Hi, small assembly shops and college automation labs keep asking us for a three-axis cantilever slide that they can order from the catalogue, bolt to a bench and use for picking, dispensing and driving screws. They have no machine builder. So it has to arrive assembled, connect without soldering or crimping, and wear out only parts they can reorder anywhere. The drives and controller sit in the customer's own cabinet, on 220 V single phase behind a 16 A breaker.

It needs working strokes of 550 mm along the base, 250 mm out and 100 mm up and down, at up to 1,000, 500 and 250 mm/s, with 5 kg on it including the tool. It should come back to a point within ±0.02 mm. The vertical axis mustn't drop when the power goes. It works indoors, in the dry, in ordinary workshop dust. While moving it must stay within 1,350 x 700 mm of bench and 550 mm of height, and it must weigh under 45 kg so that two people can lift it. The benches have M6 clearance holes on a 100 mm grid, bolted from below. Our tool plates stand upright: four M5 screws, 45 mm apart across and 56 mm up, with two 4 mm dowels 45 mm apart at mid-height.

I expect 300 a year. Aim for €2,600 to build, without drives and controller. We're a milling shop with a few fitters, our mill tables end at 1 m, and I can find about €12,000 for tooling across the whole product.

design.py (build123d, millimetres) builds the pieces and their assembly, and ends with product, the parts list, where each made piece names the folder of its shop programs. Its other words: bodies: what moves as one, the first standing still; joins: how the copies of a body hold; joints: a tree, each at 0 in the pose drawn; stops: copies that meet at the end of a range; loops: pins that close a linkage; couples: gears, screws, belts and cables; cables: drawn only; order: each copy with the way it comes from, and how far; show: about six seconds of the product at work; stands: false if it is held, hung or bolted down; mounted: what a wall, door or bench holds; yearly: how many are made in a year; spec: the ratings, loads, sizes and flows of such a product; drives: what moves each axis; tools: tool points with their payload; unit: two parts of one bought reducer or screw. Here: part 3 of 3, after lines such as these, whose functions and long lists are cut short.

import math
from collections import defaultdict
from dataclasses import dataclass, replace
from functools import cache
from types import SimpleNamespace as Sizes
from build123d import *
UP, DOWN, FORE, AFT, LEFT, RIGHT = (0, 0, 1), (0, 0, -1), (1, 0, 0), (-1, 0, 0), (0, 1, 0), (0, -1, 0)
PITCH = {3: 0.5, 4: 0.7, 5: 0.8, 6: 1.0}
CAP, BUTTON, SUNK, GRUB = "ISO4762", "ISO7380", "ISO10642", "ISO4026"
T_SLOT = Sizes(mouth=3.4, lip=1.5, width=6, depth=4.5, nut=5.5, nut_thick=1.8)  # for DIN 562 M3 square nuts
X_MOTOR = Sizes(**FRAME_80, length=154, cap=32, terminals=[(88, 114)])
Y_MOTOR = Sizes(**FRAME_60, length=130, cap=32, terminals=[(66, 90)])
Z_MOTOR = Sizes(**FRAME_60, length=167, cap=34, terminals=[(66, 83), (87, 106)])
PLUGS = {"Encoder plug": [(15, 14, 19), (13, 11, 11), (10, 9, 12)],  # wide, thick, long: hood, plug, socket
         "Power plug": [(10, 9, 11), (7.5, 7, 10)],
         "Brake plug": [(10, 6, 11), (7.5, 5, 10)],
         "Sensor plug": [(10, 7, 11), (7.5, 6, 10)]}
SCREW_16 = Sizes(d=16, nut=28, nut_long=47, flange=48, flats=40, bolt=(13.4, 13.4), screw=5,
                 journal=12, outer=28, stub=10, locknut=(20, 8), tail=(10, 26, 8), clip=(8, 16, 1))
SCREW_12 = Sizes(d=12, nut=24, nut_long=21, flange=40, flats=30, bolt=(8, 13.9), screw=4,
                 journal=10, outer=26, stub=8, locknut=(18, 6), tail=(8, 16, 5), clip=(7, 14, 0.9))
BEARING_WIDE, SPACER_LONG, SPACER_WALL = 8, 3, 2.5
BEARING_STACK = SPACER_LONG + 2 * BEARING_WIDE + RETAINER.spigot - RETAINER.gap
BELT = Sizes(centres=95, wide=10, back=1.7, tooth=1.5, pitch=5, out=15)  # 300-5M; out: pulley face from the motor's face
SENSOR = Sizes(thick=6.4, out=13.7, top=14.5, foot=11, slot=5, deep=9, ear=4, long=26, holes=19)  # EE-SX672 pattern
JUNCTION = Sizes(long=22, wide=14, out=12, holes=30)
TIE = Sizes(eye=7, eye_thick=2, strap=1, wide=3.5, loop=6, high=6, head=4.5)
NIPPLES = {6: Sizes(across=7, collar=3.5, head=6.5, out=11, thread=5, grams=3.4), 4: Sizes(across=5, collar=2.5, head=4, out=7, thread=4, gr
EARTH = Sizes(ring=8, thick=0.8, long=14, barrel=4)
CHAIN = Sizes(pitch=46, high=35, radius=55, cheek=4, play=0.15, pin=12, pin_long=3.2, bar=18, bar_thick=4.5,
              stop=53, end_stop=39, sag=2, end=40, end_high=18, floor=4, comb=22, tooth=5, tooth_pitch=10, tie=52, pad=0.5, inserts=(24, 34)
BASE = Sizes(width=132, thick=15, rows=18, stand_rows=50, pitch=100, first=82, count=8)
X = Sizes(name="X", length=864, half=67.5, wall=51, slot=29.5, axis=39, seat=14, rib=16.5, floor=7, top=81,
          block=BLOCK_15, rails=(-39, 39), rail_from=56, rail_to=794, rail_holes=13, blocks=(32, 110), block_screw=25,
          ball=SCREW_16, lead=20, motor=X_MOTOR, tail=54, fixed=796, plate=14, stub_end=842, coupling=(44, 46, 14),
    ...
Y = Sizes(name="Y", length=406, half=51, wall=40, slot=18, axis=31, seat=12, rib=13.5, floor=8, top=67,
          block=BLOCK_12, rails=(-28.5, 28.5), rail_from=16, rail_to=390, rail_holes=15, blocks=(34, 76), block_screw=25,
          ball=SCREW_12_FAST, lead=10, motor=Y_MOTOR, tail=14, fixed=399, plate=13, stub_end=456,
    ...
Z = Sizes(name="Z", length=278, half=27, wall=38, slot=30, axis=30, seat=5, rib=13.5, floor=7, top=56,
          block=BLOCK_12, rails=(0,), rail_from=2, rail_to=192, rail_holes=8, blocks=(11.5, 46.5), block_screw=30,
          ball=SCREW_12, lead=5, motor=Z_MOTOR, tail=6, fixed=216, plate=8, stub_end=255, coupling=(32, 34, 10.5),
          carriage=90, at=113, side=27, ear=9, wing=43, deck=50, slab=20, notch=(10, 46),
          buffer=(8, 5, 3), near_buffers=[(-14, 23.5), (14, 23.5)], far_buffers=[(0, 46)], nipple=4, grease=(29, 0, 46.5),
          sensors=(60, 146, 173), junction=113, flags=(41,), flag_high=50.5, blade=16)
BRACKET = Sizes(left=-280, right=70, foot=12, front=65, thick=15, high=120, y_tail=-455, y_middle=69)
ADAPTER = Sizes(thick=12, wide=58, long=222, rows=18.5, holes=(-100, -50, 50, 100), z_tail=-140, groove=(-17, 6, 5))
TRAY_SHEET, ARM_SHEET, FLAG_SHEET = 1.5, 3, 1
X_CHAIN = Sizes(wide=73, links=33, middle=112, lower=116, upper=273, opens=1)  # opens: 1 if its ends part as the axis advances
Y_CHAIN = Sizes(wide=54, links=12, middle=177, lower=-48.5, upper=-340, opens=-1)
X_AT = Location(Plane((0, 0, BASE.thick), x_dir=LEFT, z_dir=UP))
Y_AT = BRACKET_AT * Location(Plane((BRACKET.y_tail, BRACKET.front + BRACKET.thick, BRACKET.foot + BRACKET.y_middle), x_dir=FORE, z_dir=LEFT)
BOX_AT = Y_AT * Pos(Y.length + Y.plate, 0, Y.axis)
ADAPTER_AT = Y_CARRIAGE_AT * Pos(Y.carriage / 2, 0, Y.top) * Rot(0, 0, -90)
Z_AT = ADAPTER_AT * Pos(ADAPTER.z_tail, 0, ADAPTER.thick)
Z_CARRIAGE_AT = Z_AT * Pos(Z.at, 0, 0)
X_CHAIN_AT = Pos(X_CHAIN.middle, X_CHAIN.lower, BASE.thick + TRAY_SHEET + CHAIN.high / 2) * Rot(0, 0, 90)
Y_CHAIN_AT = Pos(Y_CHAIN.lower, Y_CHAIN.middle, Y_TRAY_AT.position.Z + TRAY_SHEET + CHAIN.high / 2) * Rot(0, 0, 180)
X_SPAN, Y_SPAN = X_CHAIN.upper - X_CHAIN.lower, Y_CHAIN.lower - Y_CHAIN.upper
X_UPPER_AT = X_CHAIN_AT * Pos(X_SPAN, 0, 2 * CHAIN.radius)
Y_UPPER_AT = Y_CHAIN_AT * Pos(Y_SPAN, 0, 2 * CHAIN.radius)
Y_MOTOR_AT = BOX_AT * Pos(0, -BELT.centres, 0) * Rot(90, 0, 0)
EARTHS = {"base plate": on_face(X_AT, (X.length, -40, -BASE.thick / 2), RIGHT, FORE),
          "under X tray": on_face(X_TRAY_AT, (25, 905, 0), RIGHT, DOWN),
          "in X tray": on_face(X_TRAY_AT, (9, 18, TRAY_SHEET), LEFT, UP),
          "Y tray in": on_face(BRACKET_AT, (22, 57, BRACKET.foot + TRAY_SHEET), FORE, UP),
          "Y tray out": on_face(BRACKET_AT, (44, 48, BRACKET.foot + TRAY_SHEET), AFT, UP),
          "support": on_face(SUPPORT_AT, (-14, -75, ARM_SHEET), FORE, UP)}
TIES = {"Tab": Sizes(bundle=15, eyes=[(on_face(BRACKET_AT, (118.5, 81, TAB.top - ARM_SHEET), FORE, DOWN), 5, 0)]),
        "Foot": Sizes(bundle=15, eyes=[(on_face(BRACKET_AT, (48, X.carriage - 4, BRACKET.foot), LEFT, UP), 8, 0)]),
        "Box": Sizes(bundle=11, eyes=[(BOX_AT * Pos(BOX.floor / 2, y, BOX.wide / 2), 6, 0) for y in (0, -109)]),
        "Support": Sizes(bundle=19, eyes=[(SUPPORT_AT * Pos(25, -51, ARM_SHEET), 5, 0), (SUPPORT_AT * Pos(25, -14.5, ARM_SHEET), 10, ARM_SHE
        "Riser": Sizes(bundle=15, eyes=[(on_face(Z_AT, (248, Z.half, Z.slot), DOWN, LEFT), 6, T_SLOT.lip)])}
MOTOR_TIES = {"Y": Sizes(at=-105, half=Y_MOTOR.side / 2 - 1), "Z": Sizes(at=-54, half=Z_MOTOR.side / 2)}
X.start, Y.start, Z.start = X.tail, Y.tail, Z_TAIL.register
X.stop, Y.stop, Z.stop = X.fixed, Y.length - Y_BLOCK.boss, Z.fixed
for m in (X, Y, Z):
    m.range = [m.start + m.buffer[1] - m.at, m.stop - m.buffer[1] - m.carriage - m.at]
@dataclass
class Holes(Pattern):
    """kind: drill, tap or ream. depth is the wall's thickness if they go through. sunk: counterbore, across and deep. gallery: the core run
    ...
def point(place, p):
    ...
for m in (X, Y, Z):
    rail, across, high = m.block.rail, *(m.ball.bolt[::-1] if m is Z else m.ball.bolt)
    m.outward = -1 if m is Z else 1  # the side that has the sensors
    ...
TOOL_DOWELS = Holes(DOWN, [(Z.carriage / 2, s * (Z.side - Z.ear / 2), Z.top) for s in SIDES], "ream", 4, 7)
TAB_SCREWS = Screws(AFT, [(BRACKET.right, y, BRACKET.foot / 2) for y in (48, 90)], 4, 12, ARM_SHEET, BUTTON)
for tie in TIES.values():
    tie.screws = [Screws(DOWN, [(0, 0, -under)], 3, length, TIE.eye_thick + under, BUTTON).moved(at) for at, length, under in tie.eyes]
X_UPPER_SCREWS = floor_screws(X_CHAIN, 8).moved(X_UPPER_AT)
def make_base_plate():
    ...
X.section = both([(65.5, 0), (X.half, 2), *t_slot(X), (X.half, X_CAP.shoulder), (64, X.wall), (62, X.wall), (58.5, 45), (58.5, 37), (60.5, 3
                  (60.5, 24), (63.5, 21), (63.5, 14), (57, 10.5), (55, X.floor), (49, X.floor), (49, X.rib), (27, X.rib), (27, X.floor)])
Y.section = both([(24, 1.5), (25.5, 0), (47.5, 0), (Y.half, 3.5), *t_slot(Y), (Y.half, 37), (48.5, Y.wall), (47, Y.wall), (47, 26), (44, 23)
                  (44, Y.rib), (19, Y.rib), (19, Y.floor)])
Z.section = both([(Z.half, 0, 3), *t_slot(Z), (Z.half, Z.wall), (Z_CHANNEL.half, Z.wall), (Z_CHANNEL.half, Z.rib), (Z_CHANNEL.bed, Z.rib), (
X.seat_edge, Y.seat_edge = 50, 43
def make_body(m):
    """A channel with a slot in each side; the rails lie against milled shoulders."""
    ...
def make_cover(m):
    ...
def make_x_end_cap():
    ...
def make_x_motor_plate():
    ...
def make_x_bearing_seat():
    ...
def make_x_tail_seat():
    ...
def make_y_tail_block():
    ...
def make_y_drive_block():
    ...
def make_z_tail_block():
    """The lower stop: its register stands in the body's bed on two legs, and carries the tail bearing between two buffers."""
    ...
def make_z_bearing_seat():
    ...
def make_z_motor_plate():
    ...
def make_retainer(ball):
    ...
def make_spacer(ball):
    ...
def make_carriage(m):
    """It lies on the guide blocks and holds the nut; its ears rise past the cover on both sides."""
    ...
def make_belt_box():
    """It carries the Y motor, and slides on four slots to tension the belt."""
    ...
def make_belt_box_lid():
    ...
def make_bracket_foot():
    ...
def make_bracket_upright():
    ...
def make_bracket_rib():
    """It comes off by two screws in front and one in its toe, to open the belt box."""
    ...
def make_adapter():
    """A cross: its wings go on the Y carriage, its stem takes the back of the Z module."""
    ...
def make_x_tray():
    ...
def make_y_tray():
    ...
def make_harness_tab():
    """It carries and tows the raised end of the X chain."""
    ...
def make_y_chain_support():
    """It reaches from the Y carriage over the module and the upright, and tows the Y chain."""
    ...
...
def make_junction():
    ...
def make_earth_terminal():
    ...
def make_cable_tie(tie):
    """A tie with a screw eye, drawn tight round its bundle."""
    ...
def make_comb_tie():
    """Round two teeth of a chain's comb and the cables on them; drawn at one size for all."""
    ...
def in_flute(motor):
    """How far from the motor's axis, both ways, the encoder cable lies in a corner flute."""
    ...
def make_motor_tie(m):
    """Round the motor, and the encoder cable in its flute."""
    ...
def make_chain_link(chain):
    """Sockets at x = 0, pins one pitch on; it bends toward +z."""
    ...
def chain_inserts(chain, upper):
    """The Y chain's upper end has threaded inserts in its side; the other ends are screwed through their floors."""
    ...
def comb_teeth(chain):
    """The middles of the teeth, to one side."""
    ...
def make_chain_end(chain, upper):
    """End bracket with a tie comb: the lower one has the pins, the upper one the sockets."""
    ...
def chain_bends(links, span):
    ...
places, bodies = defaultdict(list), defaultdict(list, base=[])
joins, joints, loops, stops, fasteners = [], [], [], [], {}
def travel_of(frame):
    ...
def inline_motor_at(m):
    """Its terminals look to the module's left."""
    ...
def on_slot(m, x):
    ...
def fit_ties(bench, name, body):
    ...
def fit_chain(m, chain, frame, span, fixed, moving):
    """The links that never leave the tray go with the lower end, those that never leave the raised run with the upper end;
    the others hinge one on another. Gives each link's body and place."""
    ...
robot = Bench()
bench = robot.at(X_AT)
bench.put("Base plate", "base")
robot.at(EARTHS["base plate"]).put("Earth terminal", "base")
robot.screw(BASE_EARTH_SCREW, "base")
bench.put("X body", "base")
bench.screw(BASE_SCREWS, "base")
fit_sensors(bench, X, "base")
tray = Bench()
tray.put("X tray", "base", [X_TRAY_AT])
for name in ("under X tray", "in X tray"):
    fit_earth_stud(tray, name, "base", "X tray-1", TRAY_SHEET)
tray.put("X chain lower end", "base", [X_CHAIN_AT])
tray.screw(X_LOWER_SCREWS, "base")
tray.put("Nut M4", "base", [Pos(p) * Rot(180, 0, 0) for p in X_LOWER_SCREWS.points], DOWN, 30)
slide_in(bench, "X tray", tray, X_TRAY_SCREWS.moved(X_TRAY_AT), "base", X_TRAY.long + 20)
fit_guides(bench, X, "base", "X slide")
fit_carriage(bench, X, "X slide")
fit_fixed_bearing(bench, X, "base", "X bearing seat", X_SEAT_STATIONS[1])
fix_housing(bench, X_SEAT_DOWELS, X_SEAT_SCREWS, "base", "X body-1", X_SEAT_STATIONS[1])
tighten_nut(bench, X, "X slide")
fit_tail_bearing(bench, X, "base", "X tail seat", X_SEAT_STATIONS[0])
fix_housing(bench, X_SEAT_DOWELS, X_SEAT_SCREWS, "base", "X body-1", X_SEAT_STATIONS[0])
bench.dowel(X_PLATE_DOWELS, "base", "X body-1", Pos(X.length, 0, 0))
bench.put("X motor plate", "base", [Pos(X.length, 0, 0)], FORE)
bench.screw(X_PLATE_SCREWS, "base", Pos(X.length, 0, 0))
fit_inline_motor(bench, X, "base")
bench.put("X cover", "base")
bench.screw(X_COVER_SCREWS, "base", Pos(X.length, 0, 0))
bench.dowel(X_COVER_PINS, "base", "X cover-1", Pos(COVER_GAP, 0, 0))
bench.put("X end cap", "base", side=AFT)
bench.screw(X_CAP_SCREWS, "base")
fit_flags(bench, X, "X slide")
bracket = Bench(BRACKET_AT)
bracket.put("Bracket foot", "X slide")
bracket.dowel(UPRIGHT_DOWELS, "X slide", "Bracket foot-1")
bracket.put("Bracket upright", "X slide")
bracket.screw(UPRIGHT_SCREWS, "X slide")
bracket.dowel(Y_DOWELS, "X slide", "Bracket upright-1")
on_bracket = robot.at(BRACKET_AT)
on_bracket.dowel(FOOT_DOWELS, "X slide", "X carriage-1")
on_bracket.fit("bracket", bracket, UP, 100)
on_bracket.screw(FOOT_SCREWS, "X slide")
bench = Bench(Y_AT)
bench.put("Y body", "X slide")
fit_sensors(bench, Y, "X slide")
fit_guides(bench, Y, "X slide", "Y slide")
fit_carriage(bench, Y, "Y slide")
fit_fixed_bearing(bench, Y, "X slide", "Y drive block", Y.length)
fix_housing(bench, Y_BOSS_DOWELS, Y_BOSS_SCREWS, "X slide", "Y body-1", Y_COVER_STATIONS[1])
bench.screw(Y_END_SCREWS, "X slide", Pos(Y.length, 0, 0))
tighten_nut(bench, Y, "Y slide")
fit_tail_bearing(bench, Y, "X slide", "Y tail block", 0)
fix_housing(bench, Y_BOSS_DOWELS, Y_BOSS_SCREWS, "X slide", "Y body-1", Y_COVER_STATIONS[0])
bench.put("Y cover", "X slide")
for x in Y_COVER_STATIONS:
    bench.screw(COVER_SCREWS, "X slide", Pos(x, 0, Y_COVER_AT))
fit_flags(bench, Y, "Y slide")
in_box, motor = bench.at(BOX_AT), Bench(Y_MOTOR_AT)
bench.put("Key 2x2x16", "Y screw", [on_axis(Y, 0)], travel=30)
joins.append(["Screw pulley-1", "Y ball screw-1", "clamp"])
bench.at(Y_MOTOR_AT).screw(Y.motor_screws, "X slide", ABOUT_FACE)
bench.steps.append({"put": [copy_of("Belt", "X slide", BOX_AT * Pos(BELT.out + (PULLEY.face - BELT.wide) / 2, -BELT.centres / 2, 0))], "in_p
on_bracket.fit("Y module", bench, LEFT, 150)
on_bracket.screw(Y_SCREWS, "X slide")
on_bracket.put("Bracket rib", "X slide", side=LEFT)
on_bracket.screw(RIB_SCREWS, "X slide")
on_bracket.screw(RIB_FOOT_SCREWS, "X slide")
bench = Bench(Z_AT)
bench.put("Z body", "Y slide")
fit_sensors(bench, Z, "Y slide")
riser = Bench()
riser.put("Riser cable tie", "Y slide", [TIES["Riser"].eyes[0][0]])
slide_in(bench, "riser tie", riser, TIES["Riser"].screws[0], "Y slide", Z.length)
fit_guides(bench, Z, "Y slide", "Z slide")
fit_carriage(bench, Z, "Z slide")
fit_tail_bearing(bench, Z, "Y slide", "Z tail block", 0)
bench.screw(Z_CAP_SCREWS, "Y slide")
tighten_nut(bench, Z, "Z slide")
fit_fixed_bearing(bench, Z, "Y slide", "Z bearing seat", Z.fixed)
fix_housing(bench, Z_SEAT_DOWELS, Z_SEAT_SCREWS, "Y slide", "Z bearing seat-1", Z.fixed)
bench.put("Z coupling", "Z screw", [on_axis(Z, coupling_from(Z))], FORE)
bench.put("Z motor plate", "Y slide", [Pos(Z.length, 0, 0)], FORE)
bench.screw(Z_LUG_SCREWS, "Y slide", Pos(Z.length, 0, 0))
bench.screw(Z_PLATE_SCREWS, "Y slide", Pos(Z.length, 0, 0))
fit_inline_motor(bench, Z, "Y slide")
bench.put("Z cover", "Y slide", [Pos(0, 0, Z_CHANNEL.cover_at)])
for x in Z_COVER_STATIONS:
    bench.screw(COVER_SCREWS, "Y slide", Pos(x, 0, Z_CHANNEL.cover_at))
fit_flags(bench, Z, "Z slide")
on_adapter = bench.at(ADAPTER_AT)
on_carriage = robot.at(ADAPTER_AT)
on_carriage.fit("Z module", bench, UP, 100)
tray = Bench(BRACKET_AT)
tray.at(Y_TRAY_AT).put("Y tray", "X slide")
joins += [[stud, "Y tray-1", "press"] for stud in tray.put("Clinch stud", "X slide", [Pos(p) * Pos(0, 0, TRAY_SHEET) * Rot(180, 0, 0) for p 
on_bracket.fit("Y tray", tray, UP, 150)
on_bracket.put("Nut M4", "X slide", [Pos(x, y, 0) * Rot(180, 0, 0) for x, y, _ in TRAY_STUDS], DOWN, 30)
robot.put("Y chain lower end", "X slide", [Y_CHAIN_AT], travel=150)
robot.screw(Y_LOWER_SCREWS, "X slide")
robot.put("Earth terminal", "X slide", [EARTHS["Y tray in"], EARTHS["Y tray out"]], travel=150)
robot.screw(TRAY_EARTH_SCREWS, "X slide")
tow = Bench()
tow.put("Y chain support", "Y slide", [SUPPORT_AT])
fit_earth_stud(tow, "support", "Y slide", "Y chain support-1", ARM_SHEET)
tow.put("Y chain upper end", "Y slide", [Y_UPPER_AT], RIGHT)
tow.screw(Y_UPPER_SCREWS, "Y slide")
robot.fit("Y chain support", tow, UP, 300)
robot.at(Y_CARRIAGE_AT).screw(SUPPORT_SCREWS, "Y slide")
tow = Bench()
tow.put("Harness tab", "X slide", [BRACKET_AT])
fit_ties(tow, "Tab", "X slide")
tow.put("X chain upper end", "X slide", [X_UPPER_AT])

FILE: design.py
tow.screw(X_UPPER_SCREWS, "X slide")
robot.fit("harness tab", tow, FORE, 100)
on_bracket.screw(TAB_SCREWS, "X slide")
for name, body in (("Foot", "X slide"), ("Box", "X slide"), ("Support", "Y slide")):
    fit_ties(robot, name, body)
X_LINKS = fit_chain(X, X_CHAIN, X_CHAIN_AT, X_SPAN, "base", "X slide")
Y_LINKS = fit_chain(Y, Y_CHAIN, Y_CHAIN_AT, Y_SPAN, "X slide", "Y slide")

# The cables are tied to the combs at both ends of each chain, and the encoder cables to their motors
for m, chain, ends in ((X, X_CHAIN, (("lower", "base", X_CHAIN_AT), ("upper", "X slide", X_UPPER_AT))),
                       (Y, Y_CHAIN, (("lower", "X slide", Y_CHAIN_AT), ("upper", "Y slide", Y_UPPER_AT)))):
    pairs = len(comb_teeth(chain))
    for end, body, place in ends:
        for k in range(pairs):
            robot.at(place).tie_on("Comb tie", body, Pos(-CHAIN.tie, (2 * k + 1 - pairs) * CHAIN.tooth_pitch, CHAIN.floor - CHAIN.high / 2), f"{m.name} chain {end} end-1")
Z_MOTOR_AT = Z_AT * inline_motor_at(Z)
for m, body, place in ((Y, "X slide", Y_MOTOR_AT), (Z, "Y slide", Z_MOTOR_AT)):
    robot.at(place).tie_on(f"{m.name} motor tie", body, Pos(MOTOR_TIES[m.name].at, 0, 0), f"{m.name} motor-1")

# ---------------------------------------------------------------- Leads and harness
cables = []
BEND = 3  # cable diameters
LEAD, SENSOR_LEAD = 4, 2.4


def run(body, corners, d, frame=Location()):
    """A cable's points along straight runs, each corner rounded to its bend radius."""
    corners = [Vector(point(frame, c)) for c in corners]
    ways = [(b - a).normalized() for a, b in zip(corners, corners[1:])]
    spots = [(corners[0], ways[0])]
    for corner, before, after in zip(corners[1:], ways, ways[1:]):
        cut = (BEND * d + 0.5) * math.tan(math.radians(before.get_angle(after)) / 2)
        spots += [(corner - before * cut, before), (corner + after * cut, after)]
    spots.append((corners[-1], ways[-1]))
    return [[body, [round(v, 2) for v in p], [round(v, 3) for v in way]] for k, (p, way) in enumerate(spots) if k == 0 or (p - spots[k - 1][0]).length > 0.2]


def moved_by(p, x=0, y=0, z=0):
    return p[0] + x, p[1] + y, p[2] + z


def cable(d, *stretches, finish="black rubber"):
    cables.append({"d": d, "finish": finish, "through": [spot for stretch in stretches for spot in stretch]})


def through_chain(links, lane):
    """A cable's points in the rolling part of a chain, from the lower end, lane to the left of its middle."""
    return [[body, point(place, (CHAIN.pitch / 2, lane, 0)), travel_of(place)] for k, (body, place) in enumerate(links)
            if any(other != body for other, _ in links[max(k - 1, 0):k + 2])]


def on_comb(end, lane, d):
    """A cable's corners in a chain's end bracket: at the pivot, where it comes down on the floor, and past the comb."""
    lying = CHAIN.floor - CHAIN.high / 2 + d / 2
    return [point(end, spot) for spot in ((0, lane, 0), (-10, lane, 0), (-CHAIN.end, lane, lying), (-CHAIN.end - CHAIN.comb - 4, lane, lying))]


def in_tie(name, across, eye=0, along=0):
    """The middle of a cable that lies so far across a tie's loop."""
    return point(TIES[name].eyes[eye][0], (TIE.loop + across, along, TIE.strap + TIE.high / 2))


def at_terminal(name):
    """An earth wire's corners, into the barrel of its terminal."""
    return [point(EARTHS[name], (EARTH.long + out, 0, (EARTH.barrel + EARTH.thick) / 2)) for out in (5, 0)]


def fit_plug(body, plug, end, way, latch, side):
    """Gives the point where the next cable leaves the plug's socket."""
    place = Location(Plane(end, x_dir=way, z_dir=latch))
    robot.put(plug, body, [place], side, 60)
    return point(place, (sum(stage[2] for stage in PLUGS[plug]), 0, 0))


def short_lead(body, plug, corners, latch):  # its jacket runs on into the plug
    cable(LEAD, run(body, corners, LEAD))
    way = tuple(cables[-1]["through"][-1][2])
    return fit_plug(body, plug, corners[-1], way, latch, way)


# The plugs of the X motor and the X sensors are base connectors themselves.
X_SENSORS = point(X_AT * on_slot(X, X.junction), (JUNCTION.long / 2, JUNCTION.out / 2, -5))
short_lead("base", "Sensor plug", [X_SENSORS, moved_by(X_SENSORS, y=25)], UP)
short_lead("base", "Encoder plug", [(-46, 1022, 64), (-46, 1019, 90), (-67, 1019, 90)], UP)
short_lead("base", "Power plug", [(-46, 966, 54), (-46, 941, 54), (-94, 941, 54)], UP)
Y_ENCODER = short_lead("X slide", "Encoder plug", [(-153, 258, 313), (-147, 258, 345), (-147, 258, 373)], FORE)
Y_POWER = short_lead("X slide", "Power plug", [(-102, 258, 309), (-67, 258, 309), (-67, 258, 357)], LEFT)
Z_ENCODER = short_lead("Y slide", "Encoder plug", [(-338.5, 342, 472), (-338.5, 342, 455), (-326, 342, 455)], UP)
Z_POWER = short_lead("Y slide", "Power plug", [(-338, 346, 398), (-338, 370, 398), (-338, 370, 385)], FORE)
Z_BRAKE = short_lead("Y slide", "Brake plug", [(-338, 346, 420), (-338, 381, 420), (-338, 381, 400)], FORE)
Y_SENSORS = point(Y_AT * on_slot(Y, Y.junction), (0, JUNCTION.out / 2, JUNCTION.wide / 3))
Z_SENSORS = point(Z_AT * on_slot(Z, Z.junction), (0, JUNCTION.out, 0))

for m, frame, body, low in ((X, X_AT, "base", 1.5), (Y, Y_AT, "X slide", 2.5), (Z, Z_AT, "Y slide", 14.5)):  # sensor leads, without their adhesive clips
    for k, x in enumerate(m.sensors):
        way, out, high = math.copysign(1, m.junction - x), m.outward * (m.half + 2 + 2.6 * k), m.slot - 9
        a, b = x + way * SENSOR.thick / 2, m.junction - way * JUNCTION.long / 2
        dip = [(a + way * 6, out, high), (a + way * 20, out, low), (b - way * 20, out, low), (b - way * 6, out, high)] if abs(b - a) > 40 else []
        cable(SENSOR_LEAD, run(body, [(a, out, high), *dip, (b, out, high)], SENSOR_LEAD, frame), finish="#b0b2b4 plastic")

# The harness. Each line's diameter, its lane in the X chain, and its own latched plug, which lies at x in the X tray's mouth
LINES = {"earth": Sizes(d=4, lane=25),
         "Z sensors": Sizes(d=4, lane=20.5, plug="Sensor plug", x=85),
         "Z encoder": Sizes(d=5, lane=15.5, plug="Encoder plug", x=96.5),
         "Z brake": Sizes(d=4, lane=3, plug="Brake plug", x=107.5),
         "Z power": Sizes(d=6, lane=-2.5, plug="Power plug", x=116),
         "Y power": Sizes(d=6, lane=-15.5, plug="Power plug", x=126),
         "Y encoder": Sizes(d=5, lane=-21, plug="Encoder plug", x=138.5),
         "Y sensors": Sizes(d=4, lane=-25.5, plug="Sensor plug", x=150)}
PLUG_ROW, ROUND_TAB = 30, 167


def through_x_chain(line):
    """From the base, over the lower comb and through the chain. Gives its points, and its corners over the upper comb."""
    if line is LINES["earth"]:
        start = at_terminal("in X tray")[::-1]
    else:
        end = (line.x, PLUG_ROW, BASE.thick + TRAY_SHEET + PLUGS[line.plug][0][0] / 2)
        fit_plug("base", line.plug, end, RIGHT, UP, RIGHT)
        start = [end, moved_by(end, y=6)]
    return run("base", [*start, *on_comb(X_CHAIN_AT, line.lane, line.d)[::-1]], line.d) + through_chain(X_LINKS, line.lane), on_comb(X_UPPER_AT, line.lane, line.d)


def to_y(name, across, rest):
    """Round the tab's front edge, back through the tie under it, and through the tie on the bracket's foot."""
    line = LINES[name]
    points, (*comb, (x, _, high)) = through_x_chain(line)
    under_tab, on_foot, low = in_tie("Tab", across), in_tie("Foot", across), high - 2 * (BEND * line.d + 1)
    rise = under_tab[2] - low
    cable(line.d, points, run("X slide", [*comb, (x, ROUND_TAB, high), (x, ROUND_TAB, low), (x, under_tab[1] - 10 - rise, low), moved_by(under_tab, y=-10),
                                          moved_by(under_tab, y=10), (x, *on_foot[1:]), *rest], line.d))


def through_y_chain(line, start, turn, back):
    """Over the lower comb, through the chain, over the upper comb, and about to a lane (y, z) that clears the Y motor.
    Gives its points, and its corners on the Y slide."""
    lane = CHAIN.tooth_pitch - line.lane
    *comb, (_, y, z) = on_comb(Y_UPPER_AT, lane, line.d)
    return (run("X slide", [*start, *on_comb(Y_CHAIN_AT, lane, line.d)[-2::-1]], line.d) + through_chain(Y_LINKS, lane),
            [*comb, (turn, y, z), (turn, *back)])


def to_z(name, turn, back, across, rest):
    """Off the tab and down into the Y tray; after the Y chain, through both ties on the chain's support."""
    line = LINES[name]
    points, (*comb, (x, _, high)) = through_x_chain(line)
    comb_tip, y, low = on_comb(Y_CHAIN_AT, CHAIN.tooth_pitch - line.lane, line.d)[-1]
    chain, corners = through_y_chain(line, [*comb, (x, y, high), (BRACKET.right - 8, y, high), (comb_tip, y, low)], turn, back)
    x, y, z = in_tie("Support", across, eye=1, along=8)
    cable(line.d, points, chain, run("Y slide", [*corners, (x, back[0], z), (x, y, z), *rest(x, z)], line.d))


def up_the_riser(across, rest, dip=0):
    below, above = in_tie("Riser", across, along=10), in_tie("Riser", across, along=-8)
    return lambda x, z: [(x, below[1], z - dip), below, above, *rest]


def flute(place, motor, x):
    return point(place, (x, in_flute(motor), in_flute(motor)))


GROOVE = point(ADAPTER_AT, (ADAPTER.groove[0], 0, ADAPTER.thick - ADAPTER.groove[2] / 2))
to_z("Z sensors", -257, (207.5, 242), 2, lambda x, z: [(x, 314, z), (x, 314, 208), moved_by(GROOVE, 63, 10.5, 30), moved_by(GROOVE, 63), moved_by(GROOVE, -61),
                                                       moved_by(Z_SENSORS, -22), Z_SENSORS])
to_z("Z encoder", -251, (212.2, 242), 6.5, up_the_riser(12.5, [
    (-342, 317.5, 312), (-342, 358, 340), flute(Z_MOTOR_AT, Z_MOTOR, -42), flute(Z_MOTOR_AT, Z_MOTOR, -132), moved_by(Z_ENCODER, 17, 36), moved_by(Z_ENCODER, 17), Z_ENCODER]))
to_z("Z brake", -246, (216.9, 240), 11, up_the_riser(2, [(-333, 335, 307), moved_by(Z_BRAKE, z=-36), Z_BRAKE], 3))
to_z("Z power", -240, (222.1, 240), 16, up_the_riser(7, [(-333, 326, 311), moved_by(Z_POWER, z=-14), Z_POWER]))
to_y("Y power", 3, [(*in_tie("Box", 8)[:2], in_tie("Foot", 3)[2]), (*in_tie("Box", 8)[:2], Y_POWER[2] + 19), moved_by(Y_POWER, z=19), Y_POWER])
to_y("Y encoder", 8.5, [(in_tie("Box", 2.5)[0], *in_tie("Foot", 8.5)[1:]), in_tie("Box", 2.5, along=15), in_tie("Box", 2.5, 1, -30), flute(Y_MOTOR_AT, Y_MOTOR, -45),
                        flute(Y_MOTOR_AT, Y_MOTOR, -134), (*flute(Y_MOTOR_AT, Y_MOTOR, -134)[:2], Y_ENCODER[2] + 16), moved_by(Y_ENCODER, z=16), Y_ENCODER])
to_y("Y sensors", 13, [(Y_SENSORS[0] + 30, *in_tie("Foot", 13)[1:]), moved_by(Y_SENSORS, y=15), Y_SENSORS])

# Sheathed earth wires of 2.5 mm2: from the X tray to the base plate, through the X chain to the Y tray and the bracket, through the Y chain to its support
line, near, far = LINES["earth"], at_terminal("base plate"), at_terminal("under X tray")
cable(line.d, run("base", [*near[::-1], (far[0][0], near[0][1], far[0][2]), far[1]], line.d))
points, (*comb, (x, _, high)) = through_x_chain(line)
near = at_terminal("Y tray in")
cable(line.d, points, run("X slide", [*comb, (x, near[0][1], high), (BRACKET.right - 2, near[0][1], high), *near], line.d))
chain, corners = through_y_chain(line, [*at_terminal("Y tray out")[::-1], on_comb(Y_CHAIN_AT, CHAIN.tooth_pitch - line.lane, line.d)[-1]], -263, (207, 251))
cable(line.d, chain, run("Y slide", [*corners, (-335, 207, 251), *at_terminal("support")], line.d))

if __name__ == "__main__":
    def copies(piece, shape):
        return [place * shape for place in places[piece]]

    assembly = Compound(children=[
        *copies("Base plate", make_base_plate()),  # Base plate
        *copies("X body", make_body(X)),  # X body
        *copies("X cover", make_cover(X)),  # X cover
        *copies("X carriage", make_carriage(X)),  # X carriage
        *copies("Y body", make_body(Y)),  # Y body
        *copies("Y cover", make_cover(Y)),  # Y cover
        *copies("Y carriage", make_carriage(Y)),  # Y carriage
        *copies("Z body", make_body(Z)),  # Z body
        *copies("Z cover", make_cover(Z)),  # Z cover
        *copies("Z carriage", make_carriage(Z)),  # Z carriage
        *copies("X end cap", make_x_end_cap()),  # X end cap
        *copies("X motor plate", make_x_motor_plate()),  # X motor plate
        *copies("X bearing seat", make_x_bearing_seat()),  # X bearing seat
        *copies("X tail seat", make_x_tail_seat()),  # X tail seat
        *copies("Y tail block", make_y_tail_block()),  # Y tail block
        *copies("Y drive block", make_y_drive_block()),  # Y drive block
        *copies("Belt box", make_belt_box()),  # Belt box
        *copies("Belt box lid", make_belt_box_lid()),  # Belt box lid
        *copies("Z tail block", make_z_tail_block()),  # Z tail block
        *copies("Z bearing seat", make_z_bearing_seat()),  # Z bearing seat
        *copies("Z motor plate", make_z_motor_plate()),  # Z motor plate
        *copies("Bracket foot", make_bracket_foot()),  # Bracket foot
        *copies("Bracket upright", make_bracket_upright()),  # Bracket upright
        *copies("Bracket rib", make_bracket_rib()),  # Bracket rib
        *copies("Adapter", make_adapter()),  # Adapter
        *copies("X tray", make_x_tray()),  # X tray
        *copies("Y tray", make_y_tray()),  # Y tray
        *copies("Harness tab", make_harness_tab()),  # Harness tab
        *copies("Y chain support", make_y_chain_support()),  # Y chain support
        *copies("Long flag", make_flag(X)),  # Long flag
        *copies("Short flag", make_flag(Z)),  # Short flag
        *copies("Retainer 28", make_retainer(SCREW_16)),  # Retainer 28
        *copies("Retainer 26", make_retainer(SCREW_12)),  # Retainer 26
        *copies("Spacer 12", make_spacer(SCREW_16)),  # Spacer 12
        *copies("Spacer 10", make_spacer(SCREW_12)),  # Spacer 10
        *copies("X rail", make_rail(X)),  # X rail
        *copies("X guide block", make_block(X.block)),  # X guide block
        *copies("X ball screw", make_ball_screw(X)),  # X ball screw
        *copies("X ball nut", make_ball_nut(X.ball)),  # X ball nut
        *copies("X motor", make_motor(X_MOTOR)),  # X motor
        *copies("X motor shaft", make_motor_shaft(X_MOTOR)),  # X motor shaft
        *copies("Y rail", make_rail(Y)),  # Y rail
        *copies("Y guide block", make_block(Y.block)),  # Y guide block
        *copies("Y ball screw", make_ball_screw(Y)),  # Y ball screw
        *copies("Y ball nut", make_ball_nut(Y.ball)),  # Y ball nut
        *copies("Y motor", make_motor(Y_MOTOR)),  # Y motor
        *copies("Y motor shaft", make_motor_shaft(Y_MOTOR)),  # Y motor shaft
        *copies("Z rail", make_rail(Z)),  # Z rail
        *copies("Z guide block", make_block(Z.block)),  # Z guide block
        *copies("Z ball screw", make_ball_screw(Z)),  # Z ball screw
        *copies("Z ball nut", make_ball_nut(Z.ball)),  # Z ball nut
        *copies("Z motor", make_motor(Z_MOTOR)),  # Z motor
        *copies("Z motor shaft", make_motor_shaft(Z_MOTOR)),  # Z motor shaft
        *copies("Bearing 7001 outer", make_ring(SCREW_16.journal, SCREW_16.outer, BEARING_WIDE, True)),  # Bearing 7001 outer
        *copies("Bearing 6000 outer", make_ring(*SCREW_16.tail, True)),  # Bearing 6000 outer
        *copies("Bearing 7001 inner", make_ring(SCREW_16.journal, SCREW_16.outer, BEARING_WIDE, False)),  # Bearing 7001 inner
        *copies("Bearing 6000 inner", make_ring(*SCREW_16.tail, False)),  # Bearing 6000 inner
        *copies("Clip 8", make_clip(*SCREW_16.clip)),  # Clip 8
        *copies("Bearing 7000 outer", make_ring(SCREW_12.journal, SCREW_12.outer, BEARING_WIDE, True)),  # Bearing 7000 outer
        *copies("Bearing 688 outer", make_ring(*SCREW_12.tail, True)),  # Bearing 688 outer
        *copies("Bearing 7000 inner", make_ring(SCREW_12.journal, SCREW_12.outer, BEARING_WIDE, False)),  # Bearing 7000 inner
        *copies("Bearing 688 inner", make_ring(*SCREW_12.tail, False)),  # Bearing 688 inner
        *copies("Clip 7", make_clip(*SCREW_12.clip)),  # Clip 7
        *copies("Locknut M12", make_locknut(SCREW_16)),  # Locknut M12
        *copies("Locknut M10", make_locknut(SCREW_12)),  # Locknut M10
        *copies("X coupling", make_coupling(X)),  # X coupling
        *copies("Z coupling", make_coupling(Z)),  # Z coupling
        *copies("Screw pulley", make_screw_pulley()),  # Screw pulley
        *copies("Motor pulley", make_motor_pulley()),  # Motor pulley
        *copies("Key 2x2x16", make_stub_key()),  # Key 2x2x16
        *copies("Belt", make_belt()),  # Belt
        *copies("Buffer 12", make_buffer(X)),  # Buffer 12
        *copies("Buffer 8", make_buffer(Y)),  # Buffer 8
        *copies("Grease nipple M6", make_nipple(6)),  # Grease nipple M6
        *copies("Grease nipple M4", make_nipple(4)),  # Grease nipple M4
        *copies("Sensor", make_sensor()),  # Sensor
        *copies("Sensor junction", make_junction()),  # Sensor junction
        *copies("Encoder plug", make_plug(PLUGS["Encoder plug"])),  # Encoder plug
        *copies("Power plug", make_plug(PLUGS["Power plug"])),  # Power plug
        *copies("Brake plug", make_plug(PLUGS["Brake plug"])),  # Brake plug
        *copies("Sensor plug", make_plug(PLUGS["Sensor plug"])),  # Sensor plug
        *copies("X chain link", make_chain_link(X_CHAIN)),  # X chain link
        *copies("X chain lower end", make_chain_end(X_CHAIN, False)),  # X chain lower end
        *copies("X chain upper end", make_chain_end(X_CHAIN, True)),  # X chain upper end
        *copies("Y chain link", make_chain_link(Y_CHAIN)),  # Y chain link
        *copies("Y chain lower end", make_chain_end(Y_CHAIN, False)),  # Y chain lower end

        *copies("Y chain upper end", make_chain_end(Y_CHAIN, True)),  # Y chain upper end
        *copies("Tab cable tie", make_cable_tie(TIES["Tab"])),  # Tab cable tie
        *copies("Foot cable tie", make_cable_tie(TIES["Foot"])),  # Foot cable tie
        *copies("Box cable tie", make_cable_tie(TIES["Box"])),  # Box cable tie
        *copies("Support cable tie", make_cable_tie(TIES["Support"])),  # Support cable tie
        *copies("Riser cable tie", make_cable_tie(TIES["Riser"])),  # Riser cable tie
        *copies("Comb tie", make_comb_tie()),  # Comb tie
        *copies("Y motor tie", make_motor_tie(Y)),  # Y motor tie
        *copies("Z motor tie", make_motor_tie(Z)),  # Z motor tie
        *copies("Slot nut", make_nut(3, T_SLOT.nut, T_SLOT.nut_thick, 4)),  # Slot nut
        *copies("Nut M4", make_stop_nut()),  # Nut M4
        *copies("Washer M4", make_washer()),  # Washer M4
        *copies("Earth terminal", make_earth_terminal()),  # Earth terminal
        *copies("Clinch stud", make_stud(20)),  # Clinch stud
        *copies("Earth stud", make_stud(10)),  # Earth stud
        *copies("Button screw M3x5", make_screw(BUTTON, 3, 5)),  # Button screw M3x5
        *copies("Button screw M3x6", make_screw(BUTTON, 3, 6)),  # Button screw M3x6
        *copies("Button screw M3x8", make_screw(BUTTON, 3, 8)),  # Button screw M3x8
        *copies("Button screw M3x10", make_screw(BUTTON, 3, 10)),  # Button screw M3x10
        *copies("Button screw M3x12", make_screw(BUTTON, 3, 12)),  # Button screw M3x12
        *copies("Button screw M4x12", make_screw(BUTTON, 4, 12)),  # Button screw M4x12
        *copies("Button screw M4x20", make_screw(BUTTON, 4, 20)),  # Button screw M4x20
        *copies("Cap screw M3x10", make_screw(CAP, 3, 10)),  # Cap screw M3x10
        *copies("Cap screw M3x12", make_screw(CAP, 3, 12)),  # Cap screw M3x12
        *copies("Cap screw M3x16", make_screw(CAP, 3, 16)),  # Cap screw M3x16
        *copies("Cap screw M3x25", make_screw(CAP, 3, 25)),  # Cap screw M3x25
        *copies("Cap screw M3x30", make_screw(CAP, 3, 30)),  # Cap screw M3x30
        *copies("Cap screw M3x8", make_screw(CAP, 3, 8)),  # Cap screw M3x8
        *copies("Cap screw M4x10", make_screw(CAP, 4, 10)),  # Cap screw M4x10
        *copies("Cap screw M4x12", make_screw(CAP, 4, 12)),  # Cap screw M4x12
        *copies("Cap screw M4x16", make_screw(CAP, 4, 16)),  # Cap screw M4x16
        *copies("Cap screw M4x20", make_screw(CAP, 4, 20)),  # Cap screw M4x20
        *copies("Cap screw M4x25", make_screw(CAP, 4, 25)),  # Cap screw M4x25
        *copies("Cap screw M4x30", make_screw(CAP, 4, 30)),  # Cap screw M4x30
        *copies("Cap screw M5x14", make_screw(CAP, 5, 14)),  # Cap screw M5x14
        *copies("Cap screw M5x16", make_screw(CAP, 5, 16)),  # Cap screw M5x16
        *copies("Cap screw M5x20", make_screw(CAP, 5, 20)),  # Cap screw M5x20
        *copies("Cap screw M5x30", make_screw(CAP, 5, 30)),  # Cap screw M5x30
        *copies("Cap screw M6x16", make_screw(CAP, 6, 16)),  # Cap screw M6x16
        *copies("Cap screw M6x20", make_screw(CAP, 6, 20)),  # Cap screw M6x20
        *copies("Countersunk screw M4x8", make_screw(SUNK, 4, 8)),  # Countersunk screw M4x8
        *copies("Countersunk screw M4x12", make_screw(SUNK, 4, 12)),  # Countersunk screw M4x12
        *copies("Dowel 3x8", make_dowel(3, 8)),  # Dowel 3x8
        *copies("Dowel 4x12", make_dowel(4, 12)),  # Dowel 4x12
        *copies("Dowel 4x28", make_dowel(4, 28)),  # Dowel 4x28
        *copies("Dowel 6x12", make_dowel(6, 12)),  # Dowel 6x12
        *copies("Set screw M4x6", make_screw(GRUB, 4, 6)),  # Set screw M4x6
    ])


# ---------------------------------------------------------------- The product
def made(name, material, finish):
    return {name: {"folder": name.lower().replace(" ", "_"), "material": material, "finish": finish}}


def bought(what, material, finish, grams, threads=()):
    return {"bought": what, "material": material, "finish": finish, "grams": grams, **({"threads": list(threads)} if threads else {})}


def thread(male, d, pitch, x0, x1):
    return {"male": male, "d": d, "pitch": pitch, "from": [x0, 0, 0], "to": [x1, 0, 0]}


def tapped(*patterns):
    return [{"male": False, "d": h.d, "pitch": PITCH[h.d], "from": a, "to": b} for h in patterns for a, b in zip(h.points, h.back(-h.depth))]


ANODISED, BLACK, NYLON = "aluminium", "#1c1c1e paint", "#1e1e20 plastic"
pieces = {name: {"bought": standard} for name, standard in fasteners.items()}
for name in ("X body", "Y body", "Z body", "X cover", "Y cover", "Z cover"):
    pieces |= made(name, "aluminium 6063-T6", ANODISED)
for name in ("Base plate", "X end cap", "X motor plate", "X bearing seat", "X tail seat", "X carriage", "Bracket foot", "Bracket upright", "Bracket rib",
             "Y tail block", "Y drive block", "Y carriage", "Belt box", "Adapter", "Z tail block", "Z bearing seat", "Z motor plate", "Z carriage"):
    pieces |= made(name, "aluminium 6061-T6", ANODISED)
for name in ("X tray", "Y tray", "Harness tab", "Y chain support", "Belt box lid", "Long flag", "Short flag"):
    pieces |= made(name, "stainless steel 304", "stainless steel")
for b, size, tail, grams in ((SCREW_16, "7001", "6000", 22), (SCREW_12, "7000", "688", 19)):
    pieces |= made(f"Retainer {b.outer}", "steel C45", "blackened steel") | made(f"Spacer {b.journal}", "steel C45", "blackened steel")
    for ring, share in (("outer", 0.7), ("inner", 0.3)):
        pieces[f"Bearing {size} {ring}"] = bought(f"angular contact ball bearing {size}, sealed, matched for pairs, {b.journal} x {b.outer} x {BEARING_WIDE}", "bearing steel 100Cr6", "steel", round(grams * share))
        pieces[f"Bearing {tail} {ring}"] = {"bought": f"BEARING {tail} 2RS"}
    pieces[f"Clip {b.clip[0]}"] = {"bought": f"DIN6799 {b.clip[0]}"}
    pieces[f"Locknut M{b.journal}"] = bought(f"self-locking bearing locknut M{b.journal} x 1", "steel C45", "blackened steel", b.journal, [thread(False, b.journal, 1, 0, b.locknut[1])])
for m, rail, block, motor, grams in (
        (X, "EGR15U", "EGH15CA", "AC servo motor 220 V 750 W, 2.39 N m, 3000 rpm, 80 mm flange, 17-bit encoder", (910, 150, 1180, 250, 2650, 150)),
        (Y, "MGNR12", "MGN12C", "AC servo motor 220 V 400 W, 1.27 N m, 3000 rpm, 60 mm flange, 17-bit encoder", (240, 34, 360, 155, 1560, 70)),
        (Z, "MGNR12", "MGN12C", "AC servo motor 220 V 400 W, 1.27 N m, 3000 rpm, 60 mm flange, 17-bit encoder, 24 V holding brake 1.3 N m", (123, 34, 200, 110, 1980, 70))):
    screw = f"rolled ball screw {m.ball.d} x {m.lead} C7 with flanged nut and machined ends"
    pieces |= {
        f"{m.name} rail": bought(f"profile guide rail {rail} x {m.rail_to - m.rail_from}, hardened and ground", "bearing steel 100Cr6", "steel", grams[0]),
        f"{m.name} guide block": bought(f"recirculating ball linear guide block {block}", "bearing steel 100Cr6", "steel", grams[1], tapped(block_threads(m.block))),
        f"{m.name} ball screw": bought(screw, "hardened shaft steel", "steel", grams[2], [thread(True, m.ball.journal, 1, locknut_from(m) - 2, thread_end(m))]),
        f"{m.name} ball nut": bought(screw, "case-hardening steel 16MnCr5", "steel", grams[3]),
        f"{m.name} motor": bought(motor, "aluminium", BLACK, grams[4]),
        f"{m.name} motor shaft": bought(motor, "steel C45", "steel", grams[5]),
        f"Buffer {m.buffer[0]}": bought(f"polyurethane buffer {m.buffer[0]} x {m.buffer[1]} with M{m.buffer[2]} steel stud", "polyurethane", "black rubber", 2,
                                        [thread(True, m.buffer[2], PITCH[m.buffer[2]], 0, -m.buffer[1])]),
        f"Grease nipple M{m.nipple}": bought(f"straight grease nipple M{m.nipple}", "free-cutting steel 11SMnPb30", "zinc steel", NIPPLES[m.nipple].grams,
                                             [{**thread(True, m.nipple, PITCH[m.nipple], 0, 0), "to": [0, 0, -NIPPLES[m.nipple].thread]}])}
for m, chain, grams in ((X, X_CHAIN, 36), (Y, Y_CHAIN, 32)):
    what = f"drag chain, 25 x {chain.wide - 4 * CHAIN.cheek} inside, pitch {CHAIN.pitch}, R{CHAIN.radius}, with end brackets for floor or side fixing"
    pieces[f"{m.name} chain link"] = bought(what, "PA6-GF30", NYLON, grams)
    for end in ("lower", "upper"):
        pieces[f"{m.name} chain {end} end"] = bought(what, "PA6-GF30", NYLON, grams, tapped(*chain_inserts(chain, end == "upper")))
pieces |= {
    "X coupling": bought("double disc coupling with clamp hubs, 44 x 46, bores 10 and 19, 10 N m", "aluminium 7075-T6", "aluminium", 160),
    "Z coupling": bought("double disc coupling with clamp hubs, 32 x 34, bores 8 and 14, 4 N m", "aluminium 7075-T6", "aluminium", 62),
    "Screw pulley": bought("timing pulley HTD 5M, 22 teeth, clamp hub, bore 8 with keyway", "aluminium 6061-T6", "aluminium", 34, tapped(CLAMP_THREAD)),
    "Motor pulley": bought("timing pulley HTD 5M, 22 teeth, bore 14 with keyway", "aluminium 6061-T6", "aluminium", 36, tapped(GRUB_THREAD)),
    "Key 2x2x16": bought("parallel key DIN 6885 A 2 x 2 x 16", "steel C45", "steel", 0.5),
    "Belt": bought("timing belt HTD 300-5M, 10 wide", "rubber CR", "black rubber", 12),
    "Sensor": bought("slotted optical sensor EE-SX672, 24 V 35 mA", "PBT-GF30", "#9a9a98 plastic", 4),
    "Sensor junction": bought("sensor junction box, 3 ports and a trunk socket, 24 V 2 A", "PBT-GF30", "#9a9a98 plastic", 10),
    "Earth terminal": bought("serrated earth ring terminal M4, 2.5 mm2", "copper", "zinc steel", 1),
    **{f"{name} cable tie": bought(f"cable tie with screw eye M3, round a bundle of {tie.bundle} x {TIE.high}", "PA6", "black plastic", 0.5) for name, tie in TIES.items()},
    "Comb tie": bought("cable tie 3.5 x 100", "PA6", "black plastic", 0.3),
    **{f"{name} motor tie": bought("heat-stabilised cable tie 3.5 x 300", "PA66", "black plastic", 1) for name in MOTOR_TIES},
    "Encoder plug": bought("keyed encoder plug and socket, 9 poles, 50 V 1 A", "PA6", "black plastic", 7),
    "Power plug": bought("keyed motor plug and socket, 4 poles, 600 V 9 A, 15 A peak", "PA6 V0", "black plastic", 3),
    "Brake plug": bought("keyed brake plug and socket, 2 poles, 24 V 2 A", "PA6", "black plastic", 2),
    "Sensor plug": bought("keyed sensor plug and socket, 6 poles, 24 V 2 A", "PA6", "black plastic", 2),
    "Slot nut": bought("square nut DIN 562 M3", "mild steel S235", "zinc steel", 0.4, tapped(Holes(UP, [(0, 0, 0)], "tap", 3, T_SLOT.nut_thick))),
    # The clinch studs are the hardened kind for stainless sheet (type FH4)
    "Clinch stud": {"bought": "STUD M4x20", "material": "stainless steel 420", "finish": "stainless steel"},
    "Earth stud": {"bought": "STUD M4x10", "material": "stainless steel 420", "finish": "stainless steel"},
    "Nut M4": {"bought": "ISO10511 M4"},
    "Washer M4": {"bought": "ISO7089 M4"},
}

AXES = [(X, X_AT, "base"), (Y, Y_AT, "X slide"), (Z, Z_AT, "Y slide")]
TORQUE = {"X": (2.39, 7.16), "Y": (1.27, 3.9), "Z": (1.27, 1.9)}  # N m at the motor, rated and peak; the Z drive is limited to 150%, for its fine lead
EFFICIENCY = {"X": 0.9, "Y": 0.9 * 0.95, "Z": 0.9}
MOTOR_RPM = 3000


def thrust(m, torque):
    return int(2 * math.pi * torque * 1000 / m.lead * EFFICIENCY[m.name])


def traverse(start, end, seconds, steps=72):
    """A straight move of X and Y that starts and ends gently, with each chain rolling along its tray."""
    hinges, moves, before = {j["name"] for j in joints}, [], 0
    for k in range(1, steps + 1):
        move, now = {}, math.acos(1 - 2 * k / steps) / math.pi
        for m, chain, span, a, b in zip((X, Y), (X_CHAIN, Y_CHAIN), (X_SPAN, Y_SPAN), start, end):
            move[m.name] = round(a + (b - a) * k / steps, 2)
            bends = zip(chain_bends(chain.links, span), chain_bends(chain.links, span + chain.opens * move[m.name]))
            move |= {name: round(bend - drawn, 4) for i, (drawn, bend) in enumerate(bends) if (name := f"{m.name} chain pin {i + 1}") in hinges}
        moves.append({"move": move, "seconds": round(seconds * (now - before), 3), "steady": True})
        before = now
    return moves


PLACE = (460, 230)
PICK = [{"move": {"Z": -95}, "seconds": 0.7}, {"move": {"Z": 0}, "seconds": 0.7}]

product = {
    "name": "Three-axis cantilever ball screw robot",
    "yearly": 300,
    "pieces": pieces,
    "bodies": dict(bodies),
    "joins": joins,
    "joints": [
        *[{"name": m.name, "type": "slide", "on": on, "moves": f"{m.name} slide", "at": point(frame, (m.at + m.carriage / 2, 0, m.axis)),
           "axis": travel_of(frame), "range": m.range} for m, frame, on in AXES],
        *[{"name": f"{m.name} screw", "type": "hinge", "on": on, "moves": f"{m.name} screw", "at": point(frame, (m.fixed + BEARING_STACK / 2, 0, m.axis)),
           "axis": travel_of(frame)} for m, frame, on in AXES],
        {"name": "Y rotor", "type": "hinge", "on": "X slide", "moves": "Y rotor", "at": point(BOX_AT, (0, -BELT.centres, 0)), "axis": travel_of(Y_AT)},
        *joints],
    # The limit sensors trip 17 mm (X), 11 mm (Y) and 5 mm (Z) before the buffers and stay dark up to them. With 3 ms of delay and peak torque
    # the drives stop from full speed in 14, 3.5 and 2 mm. The buffers take a quarter of full speed, which is the homing speed.
    "stops": stops,
    "loops": loops,
    "couples": [
        *[{"follows": f"{m.name} screw", "drive": m.name, "ratio": -360 / m.lead, "between": [f"{m.name} ball screw-1", f"{m.name} ball nut-1"], "unit": True} for m in (X, Y, Z)],
        {"follows": "Y rotor", "drive": "Y screw", "between": ["Motor pulley-1", "Screw pulley-1"], "belt": "Belt-1"}],
    "drives": [{"joint": m.name, "by": [f"{m.name} motor-1", f"{m.name} motor shaft-1"], "rated": thrust(m, TORQUE[m.name][0]), "peak": thrust(m, TORQUE[m.name][1]),
                "speed": MOTOR_RPM * m.lead / 60, "brake": m is Z} for m in (X, Y, Z)],
    "tools": [{"on": "Z carriage-1", "at": point(Z_CARRIAGE_AT, (TOOL_DOWELS.points[0][0], 0, Z.top)), "payload_kg": 5}],
    # Supply, from the cabinet: 220 V behind a 16 A breaker for the three servo drives; 24 V, fused 2 A, for the brake and the sensors;
    # 5 V 0.2 A from each drive for its encoder. The motors have no thermal switch: each drive's overload model protects its motor.
    # X motor, 4.5 A, 13.5 A peak: X drive, by the X power plug. X encoder: X drive, by the X encoder plug.
    # Y motor, 2.8 A, 8.5 A peak: Y drive, by its plug in the X tray and the Y power cable (4 x 0.75 mm2 with earth) in the X chain.
    # Z motor, 2.8 A, 4.2 A peak: Z drive, by its plug in the X tray and the Z power cable (4 x 0.75 mm2 with earth) in both chains.
    # Z brake, 24 V 0.3 A: the Z drive's brake output and relay, by its plug in the X tray and the brake cable (2 x 0.34 mm2) in both chains.
    # Y and Z encoders: their drives, each by its plug in the X tray and a shielded cable of two pairs.
    # Nine sensors, 24 V 35 mA each: the drives' limit and home inputs, by a junction box on each module with its own five-core trunk and plug.
    # Earth: the cabinet's wire goes on the stud in the X tray's mouth. Wires bond the base plate, the Y tray with the bracket's foot and tab,
    # and the Y chain support, on bare metal; each motor is earthed by its power cable.
    # The stop button and the guard switch, at the cabinet, make the drives brake at peak torque; 0.2 s later a two-channel safety relay
    # cuts the drives, and the Z brake closes (stop category 1).
    "cables": cables,
    "order": robot.steps,
    "show": [*PICK, *traverse((0, 0), PLACE, 1.6), *PICK, *traverse(PLACE, (0, 0), 1.6)],
    "stands": False,
    "mounted": ["Base plate-1"],  # by sixteen M6 screws from below, through the stand's top
    "spec": {"grams": 34600, "volts": 220, "watts": 1550},
}
